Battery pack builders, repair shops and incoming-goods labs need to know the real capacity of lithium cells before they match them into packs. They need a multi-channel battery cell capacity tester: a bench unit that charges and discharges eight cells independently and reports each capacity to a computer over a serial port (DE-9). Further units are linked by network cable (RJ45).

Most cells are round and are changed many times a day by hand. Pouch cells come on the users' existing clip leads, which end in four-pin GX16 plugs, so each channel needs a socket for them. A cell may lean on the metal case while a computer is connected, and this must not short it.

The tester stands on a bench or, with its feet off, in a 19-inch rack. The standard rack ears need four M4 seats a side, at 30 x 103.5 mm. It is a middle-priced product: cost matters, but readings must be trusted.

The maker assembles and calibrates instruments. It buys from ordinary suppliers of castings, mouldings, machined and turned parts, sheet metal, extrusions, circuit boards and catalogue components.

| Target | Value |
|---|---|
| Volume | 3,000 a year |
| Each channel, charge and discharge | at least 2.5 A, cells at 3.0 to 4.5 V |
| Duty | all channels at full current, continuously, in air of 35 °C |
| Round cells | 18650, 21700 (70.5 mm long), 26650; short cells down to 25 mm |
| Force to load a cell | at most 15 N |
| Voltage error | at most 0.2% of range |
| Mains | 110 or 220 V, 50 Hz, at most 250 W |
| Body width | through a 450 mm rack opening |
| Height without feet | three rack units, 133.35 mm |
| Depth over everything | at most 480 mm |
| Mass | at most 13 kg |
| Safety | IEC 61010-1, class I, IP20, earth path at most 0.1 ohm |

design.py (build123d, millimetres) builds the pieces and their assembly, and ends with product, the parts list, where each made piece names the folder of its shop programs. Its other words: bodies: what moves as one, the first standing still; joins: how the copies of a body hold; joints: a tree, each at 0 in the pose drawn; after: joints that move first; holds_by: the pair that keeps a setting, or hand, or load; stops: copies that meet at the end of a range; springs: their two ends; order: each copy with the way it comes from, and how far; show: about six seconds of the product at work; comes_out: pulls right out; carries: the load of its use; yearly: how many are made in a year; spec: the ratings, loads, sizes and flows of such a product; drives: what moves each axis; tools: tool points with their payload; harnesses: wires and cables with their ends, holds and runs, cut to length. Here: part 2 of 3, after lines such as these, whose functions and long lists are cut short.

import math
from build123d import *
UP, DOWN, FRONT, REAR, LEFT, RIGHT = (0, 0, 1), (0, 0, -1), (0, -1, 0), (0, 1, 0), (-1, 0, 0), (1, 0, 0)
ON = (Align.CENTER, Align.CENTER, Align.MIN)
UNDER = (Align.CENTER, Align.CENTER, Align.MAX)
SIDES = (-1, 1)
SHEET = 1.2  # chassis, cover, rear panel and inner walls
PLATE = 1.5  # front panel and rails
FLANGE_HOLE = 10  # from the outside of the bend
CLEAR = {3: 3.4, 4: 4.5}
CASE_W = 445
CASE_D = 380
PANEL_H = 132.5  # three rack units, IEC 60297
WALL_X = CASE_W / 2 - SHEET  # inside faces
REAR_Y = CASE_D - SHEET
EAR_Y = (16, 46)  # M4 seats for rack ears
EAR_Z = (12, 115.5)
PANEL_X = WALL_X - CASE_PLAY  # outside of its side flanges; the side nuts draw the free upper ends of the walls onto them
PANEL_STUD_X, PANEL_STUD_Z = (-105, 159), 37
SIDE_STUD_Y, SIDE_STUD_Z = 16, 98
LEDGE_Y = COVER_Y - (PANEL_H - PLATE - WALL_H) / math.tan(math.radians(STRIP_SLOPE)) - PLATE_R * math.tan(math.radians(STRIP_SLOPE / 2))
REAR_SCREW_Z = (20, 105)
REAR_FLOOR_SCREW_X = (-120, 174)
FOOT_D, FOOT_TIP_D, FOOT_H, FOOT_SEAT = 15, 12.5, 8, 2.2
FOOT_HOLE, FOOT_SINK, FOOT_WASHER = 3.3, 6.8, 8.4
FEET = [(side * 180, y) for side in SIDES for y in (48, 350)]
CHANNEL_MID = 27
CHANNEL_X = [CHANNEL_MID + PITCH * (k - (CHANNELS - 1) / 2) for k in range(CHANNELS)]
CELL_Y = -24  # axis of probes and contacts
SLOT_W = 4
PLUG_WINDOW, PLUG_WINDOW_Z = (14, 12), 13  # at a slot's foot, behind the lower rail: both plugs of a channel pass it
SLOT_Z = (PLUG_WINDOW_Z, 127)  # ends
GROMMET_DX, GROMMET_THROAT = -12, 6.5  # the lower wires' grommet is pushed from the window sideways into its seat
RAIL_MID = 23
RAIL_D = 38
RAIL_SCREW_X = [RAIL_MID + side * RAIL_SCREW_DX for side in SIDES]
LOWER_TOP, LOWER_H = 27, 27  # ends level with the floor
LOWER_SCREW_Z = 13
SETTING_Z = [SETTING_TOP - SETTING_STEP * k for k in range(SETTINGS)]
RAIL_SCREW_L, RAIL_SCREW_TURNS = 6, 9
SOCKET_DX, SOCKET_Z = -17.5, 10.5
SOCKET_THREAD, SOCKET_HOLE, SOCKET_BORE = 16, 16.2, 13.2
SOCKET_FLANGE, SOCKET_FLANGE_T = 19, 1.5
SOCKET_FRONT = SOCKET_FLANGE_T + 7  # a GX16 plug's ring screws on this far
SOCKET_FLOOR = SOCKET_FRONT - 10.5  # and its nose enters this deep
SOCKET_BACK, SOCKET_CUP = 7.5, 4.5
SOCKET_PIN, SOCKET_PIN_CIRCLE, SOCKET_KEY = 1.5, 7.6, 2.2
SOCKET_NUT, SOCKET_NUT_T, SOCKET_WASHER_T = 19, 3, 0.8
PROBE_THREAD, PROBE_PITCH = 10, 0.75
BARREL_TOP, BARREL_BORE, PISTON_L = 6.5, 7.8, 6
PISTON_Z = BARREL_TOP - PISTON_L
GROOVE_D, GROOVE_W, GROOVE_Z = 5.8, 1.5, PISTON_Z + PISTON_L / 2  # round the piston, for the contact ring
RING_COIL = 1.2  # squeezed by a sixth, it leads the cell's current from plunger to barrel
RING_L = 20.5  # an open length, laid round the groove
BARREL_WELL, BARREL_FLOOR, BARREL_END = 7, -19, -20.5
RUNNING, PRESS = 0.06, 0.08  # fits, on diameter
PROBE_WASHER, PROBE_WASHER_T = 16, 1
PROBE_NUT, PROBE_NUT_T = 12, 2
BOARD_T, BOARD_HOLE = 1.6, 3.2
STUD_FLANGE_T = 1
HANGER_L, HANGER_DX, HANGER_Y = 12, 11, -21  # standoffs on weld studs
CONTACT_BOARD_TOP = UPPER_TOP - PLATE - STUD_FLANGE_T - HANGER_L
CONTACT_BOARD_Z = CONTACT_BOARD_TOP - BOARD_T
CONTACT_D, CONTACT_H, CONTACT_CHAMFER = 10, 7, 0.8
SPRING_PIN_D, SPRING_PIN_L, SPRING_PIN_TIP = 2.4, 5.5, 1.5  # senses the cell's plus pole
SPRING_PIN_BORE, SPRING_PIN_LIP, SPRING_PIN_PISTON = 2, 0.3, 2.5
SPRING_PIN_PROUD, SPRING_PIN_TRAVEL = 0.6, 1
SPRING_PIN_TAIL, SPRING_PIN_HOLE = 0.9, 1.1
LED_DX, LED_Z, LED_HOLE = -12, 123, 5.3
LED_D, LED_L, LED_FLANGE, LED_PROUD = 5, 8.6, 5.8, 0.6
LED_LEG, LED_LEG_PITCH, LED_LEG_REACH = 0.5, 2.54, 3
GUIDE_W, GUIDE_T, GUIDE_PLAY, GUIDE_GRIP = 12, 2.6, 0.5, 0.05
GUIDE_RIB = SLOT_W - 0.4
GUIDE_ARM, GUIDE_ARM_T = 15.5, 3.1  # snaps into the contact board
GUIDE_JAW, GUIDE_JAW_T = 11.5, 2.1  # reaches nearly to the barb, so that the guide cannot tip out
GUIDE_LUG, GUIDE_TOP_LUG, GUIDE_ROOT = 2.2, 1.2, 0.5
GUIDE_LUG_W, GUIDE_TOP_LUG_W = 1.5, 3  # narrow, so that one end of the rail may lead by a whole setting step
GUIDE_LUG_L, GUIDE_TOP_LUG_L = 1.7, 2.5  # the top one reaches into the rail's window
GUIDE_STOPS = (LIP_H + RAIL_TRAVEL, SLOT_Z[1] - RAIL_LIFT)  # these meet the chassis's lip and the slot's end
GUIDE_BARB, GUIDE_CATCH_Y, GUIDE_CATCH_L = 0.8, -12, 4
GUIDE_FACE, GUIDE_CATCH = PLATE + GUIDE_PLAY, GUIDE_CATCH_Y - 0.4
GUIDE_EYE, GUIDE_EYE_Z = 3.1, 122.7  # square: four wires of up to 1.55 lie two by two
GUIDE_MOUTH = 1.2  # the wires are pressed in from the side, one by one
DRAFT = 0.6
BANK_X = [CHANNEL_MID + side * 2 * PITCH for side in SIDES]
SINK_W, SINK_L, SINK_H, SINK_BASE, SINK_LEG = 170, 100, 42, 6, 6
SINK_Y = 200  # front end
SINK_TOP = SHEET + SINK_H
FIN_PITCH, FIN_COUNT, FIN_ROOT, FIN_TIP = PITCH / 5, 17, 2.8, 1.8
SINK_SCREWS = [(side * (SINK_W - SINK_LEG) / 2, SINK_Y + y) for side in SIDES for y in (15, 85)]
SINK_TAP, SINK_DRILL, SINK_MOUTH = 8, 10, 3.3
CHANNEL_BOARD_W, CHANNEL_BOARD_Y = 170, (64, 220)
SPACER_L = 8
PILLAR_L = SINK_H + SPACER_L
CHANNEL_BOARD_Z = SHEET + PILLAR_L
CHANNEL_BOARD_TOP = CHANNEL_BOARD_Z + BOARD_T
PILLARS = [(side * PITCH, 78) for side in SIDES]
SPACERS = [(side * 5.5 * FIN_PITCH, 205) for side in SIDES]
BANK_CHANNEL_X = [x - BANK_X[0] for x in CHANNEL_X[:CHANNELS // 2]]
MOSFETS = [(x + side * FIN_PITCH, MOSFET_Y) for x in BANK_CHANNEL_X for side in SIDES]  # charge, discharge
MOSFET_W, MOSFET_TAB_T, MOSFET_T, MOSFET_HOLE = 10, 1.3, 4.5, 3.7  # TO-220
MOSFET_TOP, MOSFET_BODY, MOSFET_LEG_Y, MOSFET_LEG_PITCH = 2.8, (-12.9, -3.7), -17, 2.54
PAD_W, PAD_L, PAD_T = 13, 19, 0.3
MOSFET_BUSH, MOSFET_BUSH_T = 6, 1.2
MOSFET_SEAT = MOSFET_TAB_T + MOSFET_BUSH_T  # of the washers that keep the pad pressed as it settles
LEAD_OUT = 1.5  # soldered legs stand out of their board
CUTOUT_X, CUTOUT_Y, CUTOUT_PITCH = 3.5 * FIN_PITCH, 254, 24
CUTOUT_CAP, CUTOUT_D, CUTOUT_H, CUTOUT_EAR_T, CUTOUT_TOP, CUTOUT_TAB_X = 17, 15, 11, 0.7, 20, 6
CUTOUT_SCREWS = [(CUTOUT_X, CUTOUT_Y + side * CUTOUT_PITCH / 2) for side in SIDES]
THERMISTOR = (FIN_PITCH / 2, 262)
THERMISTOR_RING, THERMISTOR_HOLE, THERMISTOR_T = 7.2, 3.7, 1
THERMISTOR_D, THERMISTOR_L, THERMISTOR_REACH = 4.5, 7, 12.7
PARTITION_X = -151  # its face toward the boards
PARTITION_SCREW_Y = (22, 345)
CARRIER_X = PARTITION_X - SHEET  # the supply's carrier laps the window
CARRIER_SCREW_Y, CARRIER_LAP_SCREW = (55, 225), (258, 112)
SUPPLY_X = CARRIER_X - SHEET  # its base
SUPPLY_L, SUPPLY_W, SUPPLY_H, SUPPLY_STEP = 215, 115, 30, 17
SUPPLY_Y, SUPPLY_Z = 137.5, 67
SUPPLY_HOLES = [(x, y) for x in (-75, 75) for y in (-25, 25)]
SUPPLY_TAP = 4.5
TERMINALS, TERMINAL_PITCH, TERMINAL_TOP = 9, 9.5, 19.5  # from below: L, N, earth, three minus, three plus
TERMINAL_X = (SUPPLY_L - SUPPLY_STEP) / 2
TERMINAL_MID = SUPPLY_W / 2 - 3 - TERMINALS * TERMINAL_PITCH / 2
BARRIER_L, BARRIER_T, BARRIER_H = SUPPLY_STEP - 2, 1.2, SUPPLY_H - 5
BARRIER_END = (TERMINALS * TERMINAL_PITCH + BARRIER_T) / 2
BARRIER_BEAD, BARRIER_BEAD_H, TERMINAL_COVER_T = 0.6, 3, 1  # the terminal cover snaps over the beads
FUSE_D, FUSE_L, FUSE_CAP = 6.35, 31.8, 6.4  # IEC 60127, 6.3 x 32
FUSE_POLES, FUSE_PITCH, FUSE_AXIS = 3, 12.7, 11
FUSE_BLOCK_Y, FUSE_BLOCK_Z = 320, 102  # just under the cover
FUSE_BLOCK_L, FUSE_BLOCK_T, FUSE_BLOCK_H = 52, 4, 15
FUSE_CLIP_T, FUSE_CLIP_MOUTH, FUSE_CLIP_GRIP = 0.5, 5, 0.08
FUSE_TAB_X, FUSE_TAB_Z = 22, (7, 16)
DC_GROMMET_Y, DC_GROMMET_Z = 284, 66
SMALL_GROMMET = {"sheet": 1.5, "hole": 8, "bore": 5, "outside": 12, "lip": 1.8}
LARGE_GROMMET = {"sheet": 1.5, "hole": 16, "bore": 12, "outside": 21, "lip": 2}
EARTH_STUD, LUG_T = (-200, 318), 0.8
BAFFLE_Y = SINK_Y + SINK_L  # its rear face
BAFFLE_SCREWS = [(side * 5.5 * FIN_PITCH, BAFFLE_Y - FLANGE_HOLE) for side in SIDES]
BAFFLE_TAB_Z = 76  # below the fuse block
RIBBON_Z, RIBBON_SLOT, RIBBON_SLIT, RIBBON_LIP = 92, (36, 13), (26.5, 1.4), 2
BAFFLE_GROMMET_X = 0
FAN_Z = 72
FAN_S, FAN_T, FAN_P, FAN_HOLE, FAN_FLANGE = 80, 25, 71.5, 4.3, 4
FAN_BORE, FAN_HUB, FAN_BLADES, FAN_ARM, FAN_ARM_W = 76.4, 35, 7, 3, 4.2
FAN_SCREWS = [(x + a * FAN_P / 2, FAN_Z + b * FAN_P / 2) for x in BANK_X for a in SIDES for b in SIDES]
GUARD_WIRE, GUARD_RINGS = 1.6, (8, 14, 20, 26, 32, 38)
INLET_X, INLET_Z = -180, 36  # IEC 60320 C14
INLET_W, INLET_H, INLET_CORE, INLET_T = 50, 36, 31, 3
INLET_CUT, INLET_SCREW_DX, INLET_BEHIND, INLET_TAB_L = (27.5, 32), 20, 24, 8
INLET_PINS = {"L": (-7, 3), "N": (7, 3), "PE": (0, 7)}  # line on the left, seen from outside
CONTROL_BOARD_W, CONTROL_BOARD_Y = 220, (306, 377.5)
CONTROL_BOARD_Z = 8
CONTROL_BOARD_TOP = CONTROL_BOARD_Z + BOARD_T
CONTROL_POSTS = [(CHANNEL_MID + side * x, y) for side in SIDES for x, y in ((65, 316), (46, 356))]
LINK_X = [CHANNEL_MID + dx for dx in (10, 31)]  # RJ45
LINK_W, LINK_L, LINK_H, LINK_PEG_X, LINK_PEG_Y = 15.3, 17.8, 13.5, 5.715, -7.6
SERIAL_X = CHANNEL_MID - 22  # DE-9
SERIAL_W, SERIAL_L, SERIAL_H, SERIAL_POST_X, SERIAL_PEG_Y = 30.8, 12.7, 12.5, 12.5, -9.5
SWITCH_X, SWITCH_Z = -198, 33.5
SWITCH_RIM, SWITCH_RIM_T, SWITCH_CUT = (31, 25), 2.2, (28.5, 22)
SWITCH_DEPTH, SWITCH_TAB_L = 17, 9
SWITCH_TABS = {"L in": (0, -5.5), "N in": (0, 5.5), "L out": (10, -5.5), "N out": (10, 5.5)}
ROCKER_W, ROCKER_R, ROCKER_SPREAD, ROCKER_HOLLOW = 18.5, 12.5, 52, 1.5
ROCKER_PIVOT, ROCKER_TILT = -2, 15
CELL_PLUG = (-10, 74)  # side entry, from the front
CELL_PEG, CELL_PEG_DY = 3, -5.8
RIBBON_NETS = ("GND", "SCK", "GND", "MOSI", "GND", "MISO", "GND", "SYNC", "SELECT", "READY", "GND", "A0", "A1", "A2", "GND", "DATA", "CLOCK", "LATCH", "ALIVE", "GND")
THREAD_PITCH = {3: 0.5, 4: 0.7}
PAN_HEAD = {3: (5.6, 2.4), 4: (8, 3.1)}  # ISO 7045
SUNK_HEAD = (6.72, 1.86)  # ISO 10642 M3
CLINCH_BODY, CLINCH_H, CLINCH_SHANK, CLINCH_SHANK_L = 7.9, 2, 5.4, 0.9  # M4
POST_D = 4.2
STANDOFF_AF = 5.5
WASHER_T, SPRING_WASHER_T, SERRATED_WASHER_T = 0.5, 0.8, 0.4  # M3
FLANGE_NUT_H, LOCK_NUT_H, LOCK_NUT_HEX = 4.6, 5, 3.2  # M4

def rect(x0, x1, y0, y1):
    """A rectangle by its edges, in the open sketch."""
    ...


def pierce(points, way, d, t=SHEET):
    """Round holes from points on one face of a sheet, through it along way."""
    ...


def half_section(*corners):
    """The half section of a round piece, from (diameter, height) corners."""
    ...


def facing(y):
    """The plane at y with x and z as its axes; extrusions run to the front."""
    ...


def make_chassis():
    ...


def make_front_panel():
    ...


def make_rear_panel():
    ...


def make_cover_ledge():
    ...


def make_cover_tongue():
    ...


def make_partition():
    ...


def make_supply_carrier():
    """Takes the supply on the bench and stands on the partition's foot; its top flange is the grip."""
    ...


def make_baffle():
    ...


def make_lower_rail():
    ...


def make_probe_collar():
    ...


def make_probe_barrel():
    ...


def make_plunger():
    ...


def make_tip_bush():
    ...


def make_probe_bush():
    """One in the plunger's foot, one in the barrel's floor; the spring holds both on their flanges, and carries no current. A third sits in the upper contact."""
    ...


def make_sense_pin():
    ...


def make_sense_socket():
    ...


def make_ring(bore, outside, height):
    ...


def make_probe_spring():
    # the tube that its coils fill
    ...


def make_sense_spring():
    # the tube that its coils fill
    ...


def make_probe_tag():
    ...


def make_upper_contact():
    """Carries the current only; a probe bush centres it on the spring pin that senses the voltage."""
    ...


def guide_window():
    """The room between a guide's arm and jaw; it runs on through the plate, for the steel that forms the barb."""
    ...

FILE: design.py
def make_slot_guide():
    """Leads a channel's wires through its slot, and keeps the upper rail on the panel while its screws are out."""
    window, under = guide_window(), CONTACT_BOARD_Z - GUIDE_GRIP
    bottom, top = GUIDE_STOPS
    with BuildPart() as guide:
        with BuildSketch(facing(GUIDE_FACE)) as plate:
            rect(-GUIDE_W / 2, GUIDE_W / 2, bottom, SLOT_Z[1])
            fillet(plate.vertices(), 1.5)
            with Locations((0, GUIDE_EYE_Z)):
                RectangleRounded(GUIDE_EYE, GUIDE_EYE, 0.7, mode=Mode.SUBTRACT)
                Rectangle(GUIDE_W, GUIDE_MOUTH, align=(Align.MIN, Align.CENTER), mode=Mode.SUBTRACT)  # away from the side to which the wires pull
        extrude(amount=-GUIDE_T)
        for low, high, width, reach in ((bottom, bottom + GUIDE_LUG, GUIDE_LUG_W, GUIDE_LUG_L), (top - GUIDE_TOP_LUG, top, GUIDE_TOP_LUG_W, GUIDE_TOP_LUG_L)):
            with BuildSketch(facing(GUIDE_FACE)):  # the lugs run in the slot
                rect(-width / 2, width / 2, low, high)
            extrude(amount=reach)
        for low, high, reach in ((under - GUIDE_ARM_T, under + 0.3, GUIDE_ARM), (CONTACT_BOARD_TOP - 0.1, CONTACT_BOARD_TOP + GUIDE_JAW_T, GUIDE_JAW)):
            with BuildSketch(facing(GUIDE_FACE)):
                rect(-GUIDE_RIB / 2, GUIDE_RIB / 2, low, high)
            extrude(amount=GUIDE_FACE + reach, taper=DRAFT)
        roots = guide.edges().filter_by(Plane.XZ).filter_by(GeomType.LINE).filter_by_position(Axis.Y, GUIDE_FACE, GUIDE_FACE)
        roots = roots.filter_by_position(Axis.X, -SLOT_W / 2, SLOT_W / 2).filter_by_position(Axis.Z, bottom + 0.1, CONTACT_BOARD_TOP + GUIDE_JAW_T - 0.1)
        fillet(roots - roots.filter_by_position(Axis.Z, CONTACT_BOARD_Z, CONTACT_BOARD_TOP), GUIDE_ROOT)  # all but those at the window and the eye
        with BuildSketch(Plane.YZ):  # the barb
            Polygon((-GUIDE_ARM, under), (GUIDE_CATCH, under), (GUIDE_CATCH, under + GUIDE_BARB), (GUIDE_CATCH - 0.6, under + GUIDE_BARB), align=None)
        extrude(amount=GUIDE_RIB / 2 - 0.3, both=True)
        add(window, mode=Mode.SUBTRACT)
    return guide.part


# Power stages and control


def sink_profile():
    """Stands on its legs, fins down, so that the floor closes the air's way."""
    root = SINK_H - SINK_BASE
    with BuildSketch(facing(SINK_Y)) as profile:
        rect(-SINK_W / 2, SINK_W / 2, root, SINK_H)
        with GridLocations(SINK_W - SINK_LEG, 0, 2, 1):
            rect(-SINK_LEG / 2, SINK_LEG / 2, 0, root)
        with GridLocations(FIN_PITCH, 0, FIN_COUNT, 1):
            Polygon((-FIN_TIP / 2, 1), (FIN_TIP / 2, 1), (FIN_ROOT / 2, root), (-FIN_ROOT / 2, root), align=None)
        feet, tips, roots, top = profile.vertices().group_by(Axis.Y)
        fillet(roots, 1.2)
        fillet(feet + tips + top, 0.7)
    return profile.sketch


def make_heat_sink():
    with BuildPart() as sink:
        extrude(sink_profile(), amount=-SINK_L)
        with Locations(*[(x, y, SINK_H) for x, y in SINK_TOP_HOLES]):  # all between fins
            CounterSinkHole(3 / 2, SINK_MOUTH / 2, SINK_BASE, counter_sink_angle=90)
        with Locations(*[Location((x, y, 0), (180, 0, 0)) for x, y in SINK_SCREWS]):
            CounterSinkHole(3 / 2, SINK_MOUTH / 2, SINK_TAP, counter_sink_angle=90)
            Hole((3 - THREAD_PITCH[3]) / 2, SINK_DRILL)
    return sink.part


def make_channel_board():
    with BuildPart() as board:
        with BuildSketch():
            with Locations((0, sum(CHANNEL_BOARD_Y) / 2)):
                RectangleRounded(CHANNEL_BOARD_W, CHANNEL_BOARD_Y[1] - CHANNEL_BOARD_Y[0], 2)
            with Locations(*PILLARS, *SPACERS):
                Circle(BOARD_HOLE / 2, mode=Mode.SUBTRACT)
            with Locations(*[(x, y + MOSFET_LEG_Y) for x, y in MOSFETS]):
                with GridLocations(MOSFET_LEG_PITCH, 0, 3, 1):
                    Circle(0.55, mode=Mode.SUBTRACT)
            with Locations(*[(x + CELL_PLUG[0], CELL_PLUG[1] + CELL_PEG_DY) for x in BANK_CHANNEL_X]):
                Circle(CELL_PEG / 2, mode=Mode.SUBTRACT)
        extrude(amount=BOARD_T)
    return board.part


def make_control_board():
    with BuildPart() as board:
        with BuildSketch():
            with Locations((CHANNEL_MID, sum(CONTROL_BOARD_Y) / 2)):
                RectangleRounded(CONTROL_BOARD_W, CONTROL_BOARD_Y[1] - CONTROL_BOARD_Y[0], 2)
            with Locations(*CONTROL_POSTS,
                           *[(x + side * LINK_PEG_X, CASE_D + LINK_PEG_Y) for x in LINK_X for side in SIDES],
                           *[(SERIAL_X + side * SERIAL_POST_X, REAR_Y + SERIAL_PEG_Y) for side in SIDES]):
                Circle(BOARD_HOLE / 2, mode=Mode.SUBTRACT)
        extrude(amount=BOARD_T)
    return board.part


# Bought units


def make_socket_shell():
    with BuildPart() as shell:
        revolve(half_section(
            (SOCKET_BORE, -SOCKET_BACK), (SOCKET_THREAD, -SOCKET_BACK), (SOCKET_THREAD, 0), (SOCKET_FLANGE, 0),
            (SOCKET_FLANGE, SOCKET_FLANGE_T - 0.5), (SOCKET_FLANGE - 1, SOCKET_FLANGE_T), (SOCKET_THREAD - 1.2, SOCKET_FLANGE_T),
            (SOCKET_THREAD - 1.2, SOCKET_FLANGE_T + 0.6), (SOCKET_THREAD, SOCKET_FLANGE_T + 1.2),
            (SOCKET_THREAD, SOCKET_FRONT - 0.6), (SOCKET_THREAD - 1.2, SOCKET_FRONT), (SOCKET_BORE, SOCKET_FRONT)))
        with BuildSketch(Plane.XY.offset(SOCKET_FLOOR)):  # the key, at the bottom
            with Locations((0, -SOCKET_BORE / 2)):
                Circle(SOCKET_KEY / 2)
            Circle(SOCKET_BORE / 2 + 0.3, mode=Mode.INTERSECT)
        extrude(amount=SOCKET_FRONT - SOCKET_FLOOR)
    return shell.part


def make_socket_insert():
    with BuildPart() as insert:
        with BuildSketch(Plane.XY.offset(-SOCKET_BACK)):
            Circle(SOCKET_BORE / 2)
            with PolarLocations(SOCKET_PIN_CIRCLE / 2, 4, start_angle=45):
                Circle(SOCKET_PIN / 2, mode=Mode.SUBTRACT)
        extrude(amount=SOCKET_BACK + SOCKET_FLOOR)
    return insert.part


def make_socket_pins():
    end = -SOCKET_BACK - SOCKET_CUP
    with BuildPart() as pins:
        with Locations((0, 0, end)):
            with PolarLocations(SOCKET_PIN_CIRCLE / 2, 4, start_angle=45):
                Cylinder(SOCKET_PIN / 2, SOCKET_FRONT - 2 - end, align=ON)
                Cylinder(0.5, SOCKET_CUP - 0.5, align=ON, mode=Mode.SUBTRACT)  # solder cups
        fillet(pins.edges().group_by(Axis.Z)[-1], 0.5)
    return pins.part


def make_contact_ring():
    radius = (GROOVE_D + BARREL_BORE) / 4
    with BuildPart() as ring:
        with BuildSketch(Plane.XZ):  # the envelope of its canted coils
            with Locations((radius, 0)):
                Circle(RING_COIL / 2)
        revolve(revolution_arc=math.degrees(RING_L / radius))
    return ring.part


def make_spring_pin_barrel():
    """Hangs from the board's underside."""
    lip = SPRING_PIN_LIP - SPRING_PIN_L
    stop, tail, mouth = lip + SPRING_PIN_PISTON + SPRING_PIN_TRAVEL, BOARD_T + LEAD_OUT, SPRING_PIN_TIP + RUNNING
    with BuildPart() as barrel:
        revolve(half_section(
            (mouth, -SPRING_PIN_L), (SPRING_PIN_D, -SPRING_PIN_L), (SPRING_PIN_D, 0), (SPRING_PIN_TAIL, 0), (SPRING_PIN_TAIL, tail), (0, tail),
            (0, stop), (SPRING_PIN_BORE, stop), (SPRING_PIN_BORE, lip), (mouth, lip)))
    return barrel.part


def make_spring_pin_tip():
    lip = SPRING_PIN_LIP - SPRING_PIN_L
    with BuildPart() as tip:
        with Locations((0, 0, lip)):
            Cylinder((SPRING_PIN_BORE - RUNNING) / 2, SPRING_PIN_PISTON, align=ON)
            Cylinder(SPRING_PIN_TIP / 2, CONTACT_H + SPRING_PIN_PROUD + lip, align=UNDER)
        fillet(tip.edges().group_by(Axis.Z)[0], SPRING_PIN_TIP / 2 - 0.05)
    return tip.part


def make_status_led():
    """Looks along z; its legs are bent toward -y."""
    drop = LED_Z - CONTACT_BOARD_Z + 1
    with BuildPart() as led:
        Cylinder(LED_D / 2, LED_L, align=ON)
        fillet(led.edges().group_by(Axis.Z)[-1], LED_D / 2 - 0.1)
        Cylinder(LED_FLANGE / 2, 1, align=ON)
        with GridLocations(LED_LEG_PITCH, 0, 2, 1):
            Box(LED_LEG, LED_LEG, LED_LEG_REACH + LED_LEG / 2, align=UNDER)
            with Locations((0, -drop / 2, -LED_LEG_REACH)):
                Box(LED_LEG, drop, LED_LEG)
    return led.part


def make_switch_housing():
    end = SWITCH_CUT[0] / 2
    with BuildPart() as housing:
        with BuildSketch():
            RectangleRounded(*SWITCH_RIM, 1)
        extrude(amount=SWITCH_RIM_T)
        chamfer(housing.edges().group_by(Axis.Z)[-1], 0.6)
        Box(SWITCH_CUT[0] - 0.3, SWITCH_CUT[1] - 0.3, SWITCH_DEPTH, align=UNDER)
        with BuildSketch(Plane.XZ):  # snap wedges
            Polygon((end - 0.2, -11), (end + 0.6, -PLATE - 0.4), (end + 0.1, -PLATE), (end - 0.2, -PLATE), align=None)
            mirror(about=Plane.YZ)
        extrude(amount=5, both=True)
        with Locations((0, 0, SWITCH_RIM_T)):  # the rocker's well
            Box(2 * ROCKER_R + 0.4, ROCKER_W + 0.4, 11, align=UNDER, mode=Mode.SUBTRACT)
        with Locations((0, 0, ROCKER_PIVOT)):
            Cylinder(1.05, ROCKER_W + 2.2, rotation=(90, 0, 0), mode=Mode.SUBTRACT)
        with Locations(*[(x, y, -SWITCH_DEPTH) for x, y in SWITCH_TABS.values()]):
            Box(0.8, 6.3, SWITCH_TAB_L, align=UNDER)
    return housing.part


def make_switch_rocker():
    """About its pivot, half way between off and on."""
    x, z = ROCKER_R * math.sin(math.radians(ROCKER_SPREAD)), ROCKER_R * math.cos(math.radians(ROCKER_SPREAD))
    with BuildPart() as rocker:
        with BuildSketch(Plane.XZ) as side:
            with BuildLine():
                ThreePointArc((-x, z), (0, z - ROCKER_HOLLOW), (x, z))
                RadiusArc((x, z), (ROCKER_R, 0), ROCKER_R)
                Polyline((ROCKER_R, 0), (0, -3), (-ROCKER_R, 0))
                RadiusArc((-ROCKER_R, 0), (-x, z), ROCKER_R)
            make_face()
            fillet(side.vertices().group_by(Axis.Y)[-1], 1)
        extrude(amount=ROCKER_W / 2, both=True)
        Cylinder(1, ROCKER_W + 2, rotation=(90, 0, 0))
    return rocker.part


def make_mains_inlet():
    well = 16.5
    with BuildPart() as inlet:
        with BuildSketch():
            RectangleRounded(INLET_CORE, INLET_H, 2)
            SlotOverall(INLET_W, 2 * (INLET_W / 2 - INLET_SCREW_DX))
        extrude(amount=INLET_T)
        with BuildSketch():
            RectangleRounded(INLET_CUT[0] - 0.4, INLET_CUT[1] - 0.4, 2.3)
        extrude(amount=-INLET_BEHIND)
        with BuildSketch(Plane.XY.offset(INLET_T)):
            with Locations((0, 5)):
                Polygon((-12.3, -8.3), (12.3, -8.3), (12.3, 3.3), (7.3, 8.3), (-7.3, 8.3), (-12.3, 3.3), align=None)
        extrude(amount=-well, mode=Mode.SUBTRACT)
        with Locations(*[(x, y, INLET_T - well) for x, y in INLET_PINS.values()]):
            Box(2, 4, 15, align=ON)
        with Locations(*[(x, y, -INLET_BEHIND) for x, y in INLET_PINS.values()]):
            Box(0.8, 4.8, INLET_TAB_L, align=UNDER)
        with Locations(*[(side * INLET_SCREW_DX, 0, INLET_T) for side in SIDES]):
            CounterSinkHole(CLEAR[3] / 2, SUNK_HEAD[0] / 2, counter_sink_angle=90)
        with BuildSketch(Plane.XY.offset(INLET_T)):  # the fuse drawer
            with Locations((0, -10.2)):
                Rectangle(24, 8)
                Rectangle(23, 7, mode=Mode.SUBTRACT)
            with Locations((0, -7.2)):
                Rectangle(7, 2)
        extrude(amount=-1.5, mode=Mode.SUBTRACT)
    return inlet.part


def make_power_supply():
    with BuildPart() as supply:
        Box(SUPPLY_L, SUPPLY_W, 1.5, align=ON)
        with Locations((-SUPPLY_STEP / 2, 0, 0)):
            Box(SUPPLY_L - SUPPLY_STEP, SUPPLY_W, SUPPLY_H, align=ON)
        with Locations((TERMINAL_X - 1, TERMINAL_MID, 0)):  # barrier strip
            Box(BARRIER_L, TERMINALS * TERMINAL_PITCH, TERMINAL_TOP - 2.5, align=ON)
            with GridLocations(0, TERMINAL_PITCH, 1, TERMINALS + 1):
                Box(BARRIER_L, BARRIER_T, BARRIER_H, align=ON)
            with Locations(*[(0, side * BARRIER_END, BARRIER_H) for side in SIDES]):
                Box(BARRIER_L, 2 * BARRIER_BEAD, BARRIER_BEAD_H, align=UNDER)
        with Locations((TERMINAL_X, TERMINAL_MID, TERMINAL_TOP)):
            with GridLocations(0, TERMINAL_PITCH, 1, TERMINALS):
                Cylinder(3.3, 2.5, align=UNDER)
                Box(5.5, 1, 0.8, align=UNDER, mode=Mode.SUBTRACT)
        with Locations((-SUPPLY_STEP / 2, 0, SUPPLY_H)):  # vents
            with GridLocations(8, 34, 23, 3):
                Box(4, 28, 1, align=UNDER, mode=Mode.SUBTRACT)
        pierce([(x, y, 0) for x, y in SUPPLY_HOLES], UP, 4, SUPPLY_TAP)
    return supply.part


def make_terminal_cover():
    """About the middle of the barriers' tops."""
    inside = BARRIER_END + BARRIER_BEAD
    outside, barb = inside + TERMINAL_COVER_T, -BARRIER_BEAD_H
    with BuildPart() as cover:
        with BuildSketch(Plane.YZ):
            Polygon((0, 0), (inside, 0), (inside, barb), (BARRIER_END, barb), (inside, barb - 2), (outside, barb - 2),
                    (outside, TERMINAL_COVER_T), (0, TERMINAL_COVER_T), align=None)
            mirror(about=Plane.YZ)
        extrude(amount=BARRIER_L / 2, both=True)
    return cover.part


def make_fuse_block():
    holes = [(0, side * FUSE_PITCH, 0) for side in SIDES]
    with BuildPart() as block:
        Box(FUSE_BLOCK_L, FUSE_POLES * FUSE_PITCH, FUSE_BLOCK_T, align=ON)
        with GridLocations(0, FUSE_PITCH, 1, FUSE_POLES - 1):
            Box(FUSE_BLOCK_L, BARRIER_T, FUSE_BLOCK_H, align=ON)
        pierce(holes, UP, CLEAR[3], FUSE_BLOCK_T)
        pierce(holes, UP, 5, 1.5)  # the base is hollow under its screws
    return block.part


def make_fuse_clips():
    """The clips and tabs at one end of the fuse block."""
    bore = (FUSE_D - FUSE_CLIP_GRIP) / 2
    with BuildPart() as clip:
        with BuildSketch(Plane.YZ.offset(FUSE_L / 2)):
            rect(-1.5, 1.5, FUSE_BLOCK_T, FUSE_AXIS)
            with Locations((0, FUSE_AXIS)):
                Circle(bore + FUSE_CLIP_T)
                Circle(bore, mode=Mode.SUBTRACT)
                Rectangle(FUSE_CLIP_MOUTH, FUSE_D, align=(Align.CENTER, Align.MIN), mode=Mode.SUBTRACT)
        extrude(amount=-FUSE_CAP)
        with BuildSketch(Plane.XZ):
            rect(FUSE_L / 2 - FUSE_CAP, FUSE_TAB_X, FUSE_BLOCK_T, FUSE_BLOCK_T + 0.8)
            rect(FUSE_L / 2 + 0.6, FUSE_L / 2 + 0.6 + FUSE_CLIP_T, FUSE_BLOCK_T, FUSE_AXIS)  # end stop
            rect(FUSE_TAB_X - 0.4, FUSE_TAB_X + 0.4, FUSE_BLOCK_T, FUSE_TAB_Z[1])
        extrude(amount=6.3 / 2, both=True)
    with BuildPart() as clips:
        with GridLocations(0, FUSE_PITCH, 1, FUSE_POLES):
            add(clip.part)
    return clips.part


def make_fuse():
    with BuildPart() as fuse:
        Cylinder(FUSE_D / 2 - 0.3, FUSE_L, rotation=(0, 90, 0))
        with GridLocations(FUSE_L - FUSE_CAP, 0, 2, 1):
            Cylinder(FUSE_D / 2, FUSE_CAP, rotation=(0, 90, 0))
    return fuse.part


def make_fan_frame():
    with BuildPart() as frame:
        with BuildSketch(Plane.XY, Plane.XY.offset(FAN_T - FAN_FLANGE)):
            RectangleRounded(FAN_S, FAN_S, 3.5)
        extrude(amount=FAN_FLANGE)
        Cylinder(FAN_S / 2 - 0.2, FAN_T, align=ON)
        Cylinder(FAN_BORE / 2, FAN_T, align=ON, mode=Mode.SUBTRACT)
        with BuildSketch():  # the motor's base on four struts
            Circle(FAN_HUB / 2)
            Rectangle(FAN_BORE + 1, FAN_ARM_W)
            Rectangle(FAN_ARM_W, FAN_BORE + 1)
        extrude(amount=FAN_ARM)
        with GridLocations(FAN_P, FAN_P, 2, 2):
            Cylinder(FAN_HOLE / 2, FAN_T, align=ON, mode=Mode.SUBTRACT)
    return frame.part


def make_fan_rotor():
    low, high = FAN_ARM + 0.4, FAN_T - 0.5
    middle, tip = (low + high) / 2, FAN_BORE / 2 - 1
    with BuildPart() as blade:
        for r, lean in ((FAN_HUB / 2 - 0.6, 48), (tip + 2, 28)):
            c, s = math.cos(math.radians(lean)), math.sin(math.radians(lean))
            half = 0.45 * (high - low) / s
            with BuildSketch(Plane((r, 0, middle), (0, c, s), RIGHT)):
                with BuildLine():
                    ThreePointArc((-half, 0), (0, 0.14 * half + 1), (half, 0))
                    ThreePointArc((half, 0), (0, 0.14 * half), (-half, 0))
                make_face()
        loft()
        with Locations((0, 0, middle)):
            Cylinder(tip, high - low, mode=Mode.INTERSECT)
    with BuildPart() as rotor:
        with Locations((0, 0, middle)):
            Cylinder(FAN_HUB / 2, high - low)
        fillet(rotor.edges().group_by(Axis.Z)[-1], 1.2)
        with PolarLocations(0, FAN_BLADES):
            add(blade.part)
    return rotor.part


def make_fan_guard():
    reach = FAN_P / math.sqrt(2)
    with BuildPart() as guard:
        with BuildSketch():  # spokes and eyes are of round wire
            with PolarLocations(0, 4, start_angle=45):
                rect(GUARD_RINGS[0] - 2, reach, -GUARD_WIRE / 2, GUARD_WIRE / 2)
            with GridLocations(FAN_P, FAN_P, 2, 2):
                Circle(CLEAR[4] / 2 + 2)
                Circle(CLEAR[4] / 2, mode=Mode.SUBTRACT)
        extrude(amount=GUARD_WIRE)
        with BuildSketch(Plane.XZ):
            with Locations(*[(r, 1.3 * GUARD_WIRE) for r in GUARD_RINGS]):
                Circle(GUARD_WIRE / 2)
        revolve()
    return guard.part


def make_mosfet():
    """TO-220 on its back, about its hole, with the legs bent up into the board."""
    leg_z, top = 2.6, SPACER_L - PAD_T + BOARD_T + LEAD_OUT
    with BuildPart() as mosfet:
        with BuildSketch():
            rect(-MOSFET_W / 2, MOSFET_W / 2, MOSFET_BODY[1], MOSFET_TOP)
            Circle(MOSFET_HOLE / 2, mode=Mode.SUBTRACT)
        extrude(amount=MOSFET_TAB_T)
        with BuildSketch():
            rect(-MOSFET_W / 2, MOSFET_W / 2, *MOSFET_BODY)
        extrude(amount=MOSFET_T)
        with BuildSketch(*[Plane.YZ.offset(k * MOSFET_LEG_PITCH) for k in (-1, 0, 1)]):
            rect(MOSFET_LEG_Y, MOSFET_BODY[0], leg_z, leg_z + 0.5)
            rect(MOSFET_LEG_Y - 0.25, MOSFET_LEG_Y + 0.25, leg_z, top)
        extrude(amount=0.4, both=True)
    return mosfet.part


def make_thermal_pad():
    with BuildPart() as pad:
        with BuildSketch():
            with Locations((0, (MOSFET_TOP + MOSFET_BODY[0]) / 2)):
                Rectangle(PAD_W, PAD_L)
            Circle(BOARD_HOLE / 2, mode=Mode.SUBTRACT)
        extrude(amount=PAD_T)
    return pad.part


def make_mosfet_bush():
    with BuildPart() as bush:
        Cylinder(MOSFET_BUSH / 2, MOSFET_BUSH_T, align=ON)
        Cylinder(MOSFET_HOLE / 2 - 0.05, MOSFET_TAB_T - 0.1, align=UNDER)
        Hole(1.55)
    return bush.part


def make_thermal_cutout():
    with BuildPart() as cutout:
        with BuildSketch():
            SlotCenterToCenter(CUTOUT_PITCH, 8, rotation=90)
            with GridLocations(0, CUTOUT_PITCH, 1, 2):
                Circle(CLEAR[3] / 2, mode=Mode.SUBTRACT)
        extrude(amount=CUTOUT_EAR_T)
        Cylinder(CUTOUT_CAP / 2, 2, align=ON)
        Cylinder(CUTOUT_D / 2, CUTOUT_H, align=ON)
        with Locations(*[(side * CUTOUT_TAB_X, 0, CUTOUT_H) for side in SIDES]):
            Box(0.8, 6.3, CUTOUT_TOP - CUTOUT_H, align=ON)
    return cutout.part


def make_sink_thermistor():
    """A bead potted in the barrel of a ring lug, about the ring's hole."""
    with BuildPart() as thermistor:
        with BuildSketch():
            Circle(THERMISTOR_RING / 2)
            rect(-THERMISTOR_D / 2, THERMISTOR_D / 2, -THERMISTOR_REACH, 0)
            Circle(THERMISTOR_HOLE / 2, mode=Mode.SUBTRACT)
        extrude(amount=THERMISTOR_T)
        with BuildSketch(facing(-THERMISTOR_REACH)):
            with Locations((0, (THERMISTOR_D + THERMISTOR_T) / 2)):
                Circle(THERMISTOR_D / 2)
        extrude(amount=-THERMISTOR_L)
    return thermistor.part


def make_link_port():
    """RJ45 jack, about the lower edge of its mouth."""
    with BuildPart() as port:
        Box(LINK_W, LINK_L, LINK_H, align=(Align.CENTER, Align.MAX, Align.MIN))
        with BuildSketch(facing(0)):
            rect(-5.95, 5.95, 4.6, 11.5)
            rect(-3.15, 3.15, 3, 4.6)
            rect(-2.05, 2.05, 1.5, 3)
        extrude(amount=14, mode=Mode.SUBTRACT)
        with Locations(*[(side * LINK_PEG_X, LINK_PEG_Y) for side in SIDES]):
            Cylinder(BOARD_HOLE / 2 - 0.05, BOARD_T + LEAD_OUT, align=UNDER)
    return port.part


def make_serial_port():
    """DE-9 socket, about the lower edge of its flange."""
    with BuildPart() as port:
        Box(SERIAL_W, SERIAL_L, SERIAL_H, align=(Align.CENTER, Align.MAX, Align.MIN))
        with BuildSketch(facing(0)) as shell:
            with Locations((0, SERIAL_H / 2)):
                Trapezoid(17, 7.9, 80, rotation=180)
            fillet(shell.vertices(), 2.4)
            for count, rise in ((5, 1.42), (4, -1.42)):
                with Locations((0, SERIAL_H / 2 + rise)):
                    with GridLocations(2.77, 0, count, 1):
                        Circle(0.6, mode=Mode.SUBTRACT)
            with Locations(*[(side * SERIAL_POST_X, SERIAL_H / 2) for side in SIDES]):  # jack posts
                RegularPolygon(2.4, 6, major_radius=False)
                Circle(1.4, mode=Mode.SUBTRACT)
        extrude(amount=-6)
        with Locations(*[(side * SERIAL_POST_X, SERIAL_PEG_Y) for side in SIDES]):
            Cylinder(BOARD_HOLE / 2 - 0.05, BOARD_T + LEAD_OUT, align=UNDER)
    return port.part


def make_foot():
    with BuildPart() as foot:
        Cone(FOOT_TIP_D / 2, FOOT_D / 2, FOOT_H, align=UNDER)
        fillet(foot.edges().group_by(Axis.Z)[0], 1)
        Hole(FOOT_HOLE / 2)
        with Locations((0, 0, -FOOT_SEAT)):
            Cylinder(FOOT_SINK / 2, FOOT_H, align=UNDER, mode=Mode.SUBTRACT)
            Cylinder(FOOT_WASHER / 2, 1, align=ON, mode=Mode.SUBTRACT)  # the washer, moulded in
    return foot.part


def make_foot_washer():
    with BuildPart() as washer:
        with Locations((0, 0, -FOOT_SEAT)):
            Cylinder(FOOT_WASHER / 2, 1, align=ON)
        Hole(FOOT_HOLE / 2)
    return washer.part


def make_grommet(sheet, hole, bore, outside, lip):
    with BuildPart() as grommet:
        with Locations((0, 0, lip / 2), (0, 0, -sheet - lip / 2)):
            Cylinder(outside / 2, lip)
        fillet(grommet.edges().filter_by(GeomType.CIRCLE), 0.4 * lip)
        Cylinder(hole / 2, sheet, align=UNDER)
        Hole(bore / 2)
    return grommet.part


def make_ribbon_grommet():
    """Has a slit to take the ribbon, and shuts the baffle's slot round it."""
    with BuildPart() as grommet:
        with BuildSketch(Plane.XY, Plane.XY.offset(-SHEET - RIBBON_LIP)):
            RectangleRounded(*[size + 2 * RIBBON_LIP for size in RIBBON_SLOT], 2 + RIBBON_LIP)
        extrude(amount=RIBBON_LIP)
        with BuildSketch():
            RectangleRounded(*RIBBON_SLOT, 2)
        extrude(amount=-SHEET)
        with BuildSketch():
            SlotOverall(*RIBBON_SLIT)
        extrude(amount=SHEET + RIBBON_LIP, both=True, mode=Mode.SUBTRACT)
    return grommet.part


# Standard fasteners


def make_pan_screw(thread, length):
    head, high = PAN_HEAD[thread]
    with BuildPart() as screw:
        Cylinder(head / 2, high, align=ON)
        fillet(screw.edges().group_by(Axis.Z)[-1], 0.55 * high)
        Cylinder(thread / 2, length, align=UNDER)
        chamfer(screw.edges().group_by(Axis.Z)[0], 0.12 * thread)
        with BuildSketch(Plane.XZ, Plane.YZ):  # cross recess
            Polygon((-0.27 * head, high), (-0.08 * head, 0.35 * high), (0.08 * head, 0.35 * high), (0.27 * head, high), align=None)
        extrude(amount=0.11 * thread, both=True, mode=Mode.SUBTRACT)
    return screw.part


def make_sunk_screw(length):
    with BuildPart() as screw:
        revolve(half_section((0, -length), (2.4, -length), (3, 0.3 - length), (3, -SUNK_HEAD[1]), (SUNK_HEAD[0], 0), (0, 0)))
        with BuildSketch():
            RegularPolygon(1, 6, major_radius=False)
        extrude(amount=-1.3, mode=Mode.SUBTRACT)
    return screw.part


def make_nut(thread, flats, height):
    with BuildPart() as nut:
        Cylinder(0.58 * flats, height, align=ON)
        chamfer(nut.edges().filter_by(GeomType.CIRCLE), 0.45)
        with BuildSketch():
            RegularPolygon(flats / 2, 6, major_radius=False)
            Circle(thread / 2, mode=Mode.SUBTRACT)
        extrude(amount=height, mode=Mode.INTERSECT)
    return nut.part


def make_flange_nut():
    hexagon = make_nut(4, 7, FLANGE_NUT_H)
    with BuildPart() as nut:
        add(hexagon)
        revolve(half_section((4, 0), (10, 0), (10, 0.8), (6.8, 1.5), (4, 1.5)))
    return nut.part


def make_lock_nut():
    hexagon = make_nut(4, 7, LOCK_NUT_HEX)
    with BuildPart() as nut:
        add(hexagon)
        revolve(half_section((4, LOCK_NUT_HEX), (6.6, LOCK_NUT_HEX), (5.6, LOCK_NUT_H), (4, LOCK_NUT_H)))
    return nut.part


def make_clinch_nut():
    with BuildPart() as nut:
        Cylinder(CLINCH_BODY / 2, CLINCH_H, align=ON)
        Cylinder(CLINCH_SHANK / 2, CLINCH_SHANK_L, align=UNDER)
        Hole(2)
    return nut.part


def make_weld_stud(thread, length):
    with BuildPart() as stud:
        Cylinder(thread / 2 + 0.75, STUD_FLANGE_T, align=ON)
        Cylinder(thread / 2, length, align=ON)
        chamfer(stud.edges().group_by(Axis.Z)[-1], 0.6 * THREAD_PITCH[thread])
    return stud.part


def make_standoff(length, depth, stud=0):
    neck = 1.5 * THREAD_PITCH[3]
    with BuildPart() as standoff:
        Cylinder(0.59 * STANDOFF_AF, length, align=ON)
        chamfer(standoff.edges().filter_by(GeomType.CIRCLE), 0.08 * STANDOFF_AF)
        with BuildSketch():
            RegularPolygon(STANDOFF_AF / 2, 6, major_radius=False, rotation=30)
        extrude(amount=length, mode=Mode.INTERSECT)
        pierce([(0, 0, length)], DOWN, 3, depth)
        if stud:
            Cylinder(1.5 - 0.65 * THREAD_PITCH[3], neck, align=UNDER)
            with Locations((0, 0, -neck)):
                Cylinder(1.5, stud - neck, align=UNDER)
            chamfer(standoff.edges().group_by(Axis.Z)[0], 0.3)
        else:
            pierce([(0, 0, 0)], UP, 3, depth)
    return standoff.part


# Places


def both_banks(points):
    return [(bank + x, y) for bank in BANK_X for x, y in points]


def ribbon_nets(bank):
    """What a bank's ribbon carries, by the control board's names."""
    return [f"{net}{bank}" if net in ("SYNC", "SELECT", "READY", "LATCH") else net for net in RIBBON_NETS]


RAIL_NUTS = [(x, z) for z in (*SETTING_Z, LOWER_SCREW_Z) for x in RAIL_SCREW_X]
REAR_SCREWS = [(side * (CASE_W / 2 - FLANGE_HOLE), z) for side in SIDES for z in REAR_SCREW_Z]
REAR_FLOOR_SCREWS = [(x, CASE_D - FLANGE_HOLE) for x in REAR_FLOOR_SCREW_X]
PARTITION_SCREWS = [(PARTITION_X - FLANGE_HOLE, y) for y in PARTITION_SCREW_Y]
CARRIER_SCREWS = [(CARRIER_X - FLANGE_HOLE, y) for y in CARRIER_SCREW_Y]
SINK_TOP_HOLES = MOSFETS + SPACERS + CUTOUT_SCREWS + [THERMISTOR] + BAFFLE_SCREWS
FLOOR_SCREWS = both_banks(SINK_SCREWS + PILLARS) + PARTITION_SCREWS + CARRIER_SCREWS + REAR_FLOOR_SCREWS
SUPPLY_SCREWS = [(SUPPLY_Y + x, SUPPLY_Z + y) for x, y in SUPPLY_HOLES]
BAFFLE_TAB_Y = BAFFLE_Y - SHEET + FLANGE_HOLE
FUSE_BLOCK_SCREWS = [(FUSE_BLOCK_Y, FUSE_BLOCK_Z + side * FUSE_PITCH) for side in SIDES]
FUSE_Z = [FUSE_BLOCK_Z + (k - FUSE_POLES // 2) * FUSE_PITCH for k in range(FUSE_POLES)]  # from below: the two banks, the control board
PARTITION_COLLARS = [(BAFFLE_TAB_Y, BAFFLE_TAB_Z), *FUSE_BLOCK_SCREWS]
EARTH_LUG_Z = [SHEET + STUD_FLANGE_T + k * (LUG_T + FLANGE_NUT_H) for k in range(2)]  # the inlet's lug lies lowest, under a nut of its own


def spot(x=0, y=0, z=0):
    """A place on the case, as the tester stands on its feet."""
    return [x, y, z + FOOT_H]


def seat(x=0, y=0, z=0, way=UP, across=None):
    """Sets a piece's origin on a place, its z along way and its x along across."""
    return Location(Plane(tuple(spot(x, y, z)), across or (REAR if way[0] else RIGHT), way))


if __name__ == "__main__":
    m3x6, m3x8, m3x10 = make_pan_screw(3, 6), make_pan_screw(3, 8), make_pan_screw(3, 10)
    m4x5, m4x6, m4x14 = make_pan_screw(4, 5), make_pan_screw(4, RAIL_SCREW_L), make_pan_screw(4, 14)
    sunk_screw, lock_nut, flange_nut, clinch_nut = make_sunk_screw(8), make_lock_nut(), make_flange_nut(), make_clinch_nut()
    m3_stud, m4_stud = make_weld_stud(3, 6), make_weld_stud(4, 8)
    washer = make_ring(3.2, 7, WASHER_T)

    spring_washer, serrated_washer = make_ring(3.1, 6.2, SPRING_WASHER_T), make_ring(3.2, 6, SERRATED_WASHER_T)  # pressed flat, without split and teeth
    pillar, spacer, hanger = make_standoff(PILLAR_L, 8), make_standoff(SPACER_L, 6, stud=6), make_standoff(HANGER_L, HANGER_L / 2)
    post, foot, foot_washer = make_ring(3, POST_D, CONTROL_BOARD_Z), make_foot(), make_foot_washer()
    small_grommet, large_grommet = make_grommet(**SMALL_GROMMET), make_grommet(**LARGE_GROMMET)
    heat_sink, channel_board, thermal_cutout, ribbon_grommet = make_heat_sink(), make_channel_board(), make_thermal_cutout(), make_ribbon_grommet()
    mosfet, thermal_pad, mosfet_bush = make_mosfet(), make_thermal_pad(), make_mosfet_bush()
    sink_thermistor, cover_tongue = make_sink_thermistor(), make_cover_tongue()
    fan_frame, fan_rotor, fan_guard, link_port = make_fan_frame(), make_fan_rotor(), make_fan_guard(), make_link_port()
    socket_shell, socket_insert, socket_pins = make_socket_shell(), make_socket_insert(), make_socket_pins()
    socket_washer, socket_nut = make_ring(SOCKET_HOLE, SOCKET_NUT, SOCKET_WASHER_T), make_nut(SOCKET_THREAD, SOCKET_NUT, SOCKET_NUT_T)
    probe_collar, probe_barrel, plunger, probe_tag = make_probe_collar(), make_probe_barrel(), make_plunger(), make_probe_tag()
    tip_bush, probe_bush, sense_pin, sense_socket = make_tip_bush(), make_probe_bush(), make_sense_pin(), make_sense_socket()
    probe_spring, sense_spring, contact_ring = make_probe_spring(), make_sense_spring(), make_contact_ring()
    probe_washer, probe_nut = make_ring(PROBE_THREAD + 0.2, PROBE_WASHER, PROBE_WASHER_T), make_nut(PROBE_THREAD, PROBE_NUT, PROBE_NUT_T)
    upper_contact, status_led, slot_guide = make_upper_contact(), make_status_led(), make_slot_guide()
    spring_pin_barrel, spring_pin_tip, fuse_clips, fuse = make_spring_pin_barrel(), make_spring_pin_tip(), make_fuse_clips(), make_fuse()

    probes = [seat(x, CELL_Y, LOWER_TOP) for x in CHANNEL_X]
    sockets = [seat(x + SOCKET_DX, -RAIL_D, SOCKET_Z, FRONT) for x in CHANNEL_X]
    stages = [seat(x, y, SINK_TOP + PAD_T) for x, y in both_banks(MOSFETS)]
    fans = [seat(x, REAR_Y, FAN_Z, FRONT) for x in BANK_X]
    contacts = [seat(x, CELL_Y, CONTACT_BOARD_Z) for x in CHANNEL_X]
    switch = seat(SWITCH_X, 0, SWITCH_Z, FRONT, UP)
    supply = seat(SUPPLY_X, SUPPLY_Y, SUPPLY_Z, LEFT)
    fuse_block = seat(PARTITION_X - SHEET, FUSE_BLOCK_Y, FUSE_BLOCK_Z, LEFT)
    fuses = [seat(PARTITION_X - SHEET - FUSE_AXIS, FUSE_BLOCK_Y, z, LEFT) for z in FUSE_Z]

    assembly = Compound(children=[
        seat() * make_chassis(),  # Chassis-1
        seat(*EARTH_STUD, SHEET) * make_weld_stud(4, 16),  # Earth stud-1
        *[seat(*EARTH_STUD, z + LUG_T) * flange_nut for z in EARTH_LUG_Z],  # Earth nut
        *[seat(side * WALL_X, SIDE_STUD_Y, SIDE_STUD_Z, (-side, 0, 0)) * m4_stud for side in SIDES],  # Side stud
        *[seat(x, y) * post for x, y in CONTROL_POSTS],  # Control post
        *[seat(x, y) * foot for x, y in FEET],  # Foot
        *[seat(x, y) * foot_washer for x, y in FEET],  # Foot washer
        *[seat(x, y, -FOOT_SEAT, DOWN) * m3x6 for x, y in FEET],  # Foot screw

        *[seat(x, 0, SHEET) * heat_sink for x in BANK_X],  # Heat sink
        *[seat(x, y, 0, DOWN) * m3x8 for x, y in both_banks(SINK_SCREWS)],  # Sink screw
        *[place * Pos(0, 0, -PAD_T) * thermal_pad for place in stages],  # Thermal pad
        *[place * mosfet for place in stages[::2]],  # Charge MOSFET
        *[place * mosfet for place in stages[1::2]],  # Discharge MOSFET
        *[place * Pos(0, 0, MOSFET_TAB_T) * mosfet_bush for place in stages],  # MOSFET bush
        *[place * Pos(0, 0, MOSFET_SEAT) * washer for place in stages],  # MOSFET washer
        *[place * Pos(0, 0, MOSFET_SEAT + WASHER_T) * spring_washer for place in stages],  # MOSFET lock washer
        *[place * Pos(0, 0, MOSFET_SEAT + WASHER_T + SPRING_WASHER_T) * m3x10 for place in stages],  # MOSFET screw
        *[seat(x + CUTOUT_X, CUTOUT_Y, SINK_TOP) * thermal_cutout for x in BANK_X],  # Thermal cutout
        *[seat(x, y, SINK_TOP + CUTOUT_EAR_T) * m3x6 for x, y in both_banks(CUTOUT_SCREWS)],  # Cutout screw
        *[seat(x, y, SINK_TOP) * sink_thermistor for x, y in both_banks([THERMISTOR])],  # Sink thermistor
        *[seat(x, y, SINK_TOP + THERMISTOR_T) * m3x6 for x, y in both_banks([THERMISTOR])],  # Thermistor screw
        *[seat(x, y, SINK_TOP) * spacer for x, y in both_banks(SPACERS)],  # Board spacer
        *[seat(x, y, SHEET) * pillar for x, y in both_banks(PILLARS)],  # Board pillar
        *[seat(x, y, 0, DOWN) * m3x6 for x, y in both_banks(PILLARS)],  # Pillar screw
        *[seat(x, 0, CHANNEL_BOARD_Z) * channel_board for x in BANK_X],  # Channel board
        *[seat(x, y, CHANNEL_BOARD_TOP) * m3x6 for x, y in both_banks(PILLARS + SPACERS)],  # Channel board screw

        seat() * make_partition(),  # Partition-1
        *[seat(x, y, 0, DOWN) * m3x6 for x, y in PARTITION_SCREWS],  # Partition screw
        seat() * make_supply_carrier(),  # Supply carrier-1
        *[seat(x, y, 0, DOWN) * m3x6 for x, y in CARRIER_SCREWS],  # Carrier screw
        seat(PARTITION_X, *CARRIER_LAP_SCREW, RIGHT) * m3x6,  # Carrier screw-3
        supply * make_power_supply(),  # Power supply-1
        supply * Pos(TERMINAL_X - 1, TERMINAL_MID, BARRIER_H) * make_terminal_cover(),  # Terminal cover-1
        fuse_block * make_fuse_block(),  # Fuse block-1
        *[fuse_block * Rot(0, 0, turn) * fuse_clips for turn in (180, 0)],  # Fuse clips
        *[seat(PARTITION_X - SHEET - FUSE_BLOCK_T, y, z, LEFT) * m3x6 for y, z in FUSE_BLOCK_SCREWS],  # Fuse block screw
        *[place * fuse for place in fuses[:-1]],  # Bank fuse
        fuses[-1] * fuse,  # Control fuse-1
        *[seat(CARRIER_X, y, z, RIGHT) * m4x5 for y, z in SUPPLY_SCREWS],  # Supply screw
        seat(PARTITION_X, DC_GROMMET_Y, DC_GROMMET_Z, RIGHT) * large_grommet,  # Wall grommet-1
        seat() * make_baffle(),  # Baffle-1
        seat(BAFFLE_GROMMET_X, BAFFLE_Y, RIBBON_Z, REAR) * large_grommet,  # Wall grommet-2
        *[seat(x, BAFFLE_Y, RIBBON_Z, REAR) * ribbon_grommet for x in BANK_X],  # Ribbon grommet
        *[seat(x, y, SINK_TOP + SHEET) * m3x6 for x, y in both_banks(BAFFLE_SCREWS)],  # Baffle screw
        seat(PARTITION_X + SHEET, BAFFLE_TAB_Y, BAFFLE_TAB_Z, RIGHT) * m3x6,  # Baffle screw-5

        seat() * make_rear_panel(),  # Rear panel-1
        *[seat(x, CASE_D, z, REAR) * serrated_washer for x, z in REAR_SCREWS],  # Rear washer
        *[seat(x, CASE_D + SERRATED_WASHER_T, z, REAR) * m3x6 for x, z in REAR_SCREWS],  # Rear screw
        *[seat(x, y, 0, DOWN) * m3x6 for x, y in REAR_FLOOR_SCREWS],  # Rear floor screw
        *[place * fan_frame for place in fans],  # Fan frame
        *[place * fan_rotor for place in fans],  # Fan rotor
        *[seat(x, CASE_D, FAN_Z, REAR) * fan_guard for x in BANK_X],  # Fan guard
        *[seat(x, CASE_D + GUARD_WIRE, z, REAR) * m4x14 for x, z in FAN_SCREWS],  # Fan screw
        *[seat(x, REAR_Y - FAN_FLANGE, z, FRONT) * lock_nut for x, z in FAN_SCREWS],  # Fan nut
        seat(INLET_X, CASE_D, INLET_Z, REAR, LEFT) * make_mains_inlet(),  # Mains inlet-1
        *[seat(INLET_X + side * INLET_SCREW_DX, CASE_D + INLET_T, INLET_Z, REAR) * sunk_screw for side in SIDES],  # Inlet screw
        seat(z=CONTROL_BOARD_Z) * make_control_board(),  # Control board-1
        *[seat(x, CASE_D, CONTROL_BOARD_TOP) * link_port for x in LINK_X],  # Link port
        seat(SERIAL_X, REAR_Y, CONTROL_BOARD_TOP) * make_serial_port(),  # Serial port-1
        *[seat(x, y, CONTROL_BOARD_TOP) * m3x6 for x, y in CONTROL_POSTS],  # Control board screw

        seat() * make_front_panel(),  # Front panel-1
        seat(0, LEDGE_Y, PANEL_H - PLATE) * make_cover_ledge(),  # Cover ledge-1
        *[seat(x, PLATE, PANEL_STUD_Z, REAR) * m4_stud for x in PANEL_STUD_X],  # Panel stud
        *[seat(x, PLATE + SHEET, PANEL_STUD_Z, REAR) * flange_nut for x in PANEL_STUD_X],  # Panel nut
        *[seat(side * (PANEL_X - PLATE), SIDE_STUD_Y, SIDE_STUD_Z, (-side, 0, 0)) * flange_nut for side in SIDES],  # Side nut
        *[seat(x, PLATE, z, REAR) * clinch_nut for x, z in RAIL_NUTS],  # Rail nut
        *[seat(side * (PANEL_X - PLATE), EAR_Y[0], z, (-side, 0, 0)) * clinch_nut for side in SIDES for z in EAR_Z],  # Ear nut
        *[seat(x + GROMMET_DX, 0, PLUG_WINDOW_Z, FRONT) * small_grommet for x in CHANNEL_X],  # Panel grommet
        switch * make_switch_housing(),  # Switch housing-1
        switch * Location((0, 0, ROCKER_PIVOT), (0, -ROCKER_TILT, 0)) * make_switch_rocker(),  # Switch rocker-1

        seat(RAIL_MID, 0, LOWER_TOP) * make_lower_rail(),  # Lower rail-1
        *[seat(x, -PLATE, LOWER_SCREW_Z, FRONT) * m4x6 for x in RAIL_SCREW_X],  # Lower rail screw
        *[place * socket_shell for place in sockets],  # Socket shell
        *[place * socket_insert for place in sockets],  # Socket insert
        *[place * socket_pins for place in sockets],  # Socket pins
        *[place * Pos(0, 0, -PLATE - SOCKET_WASHER_T) * socket_washer for place in sockets],  # Socket washer
        *[place * Pos(0, 0, -PLATE - SOCKET_WASHER_T - SOCKET_NUT_T) * socket_nut for place in sockets],  # Socket nut
        *[place * probe_collar for place in probes],  # Probe collar
        *[place * probe_barrel for place in probes],  # Probe barrel
        *[place * Pos(0, 0, BARREL_FLOOR) * probe_bush for place in probes],  # Probe bush
        *[place * Location((0, 0, PISTON_Z), (180, 0, 0)) * probe_bush for place in probes],  # Probe bush
        *[place * sense_socket for place in probes],  # Sense socket
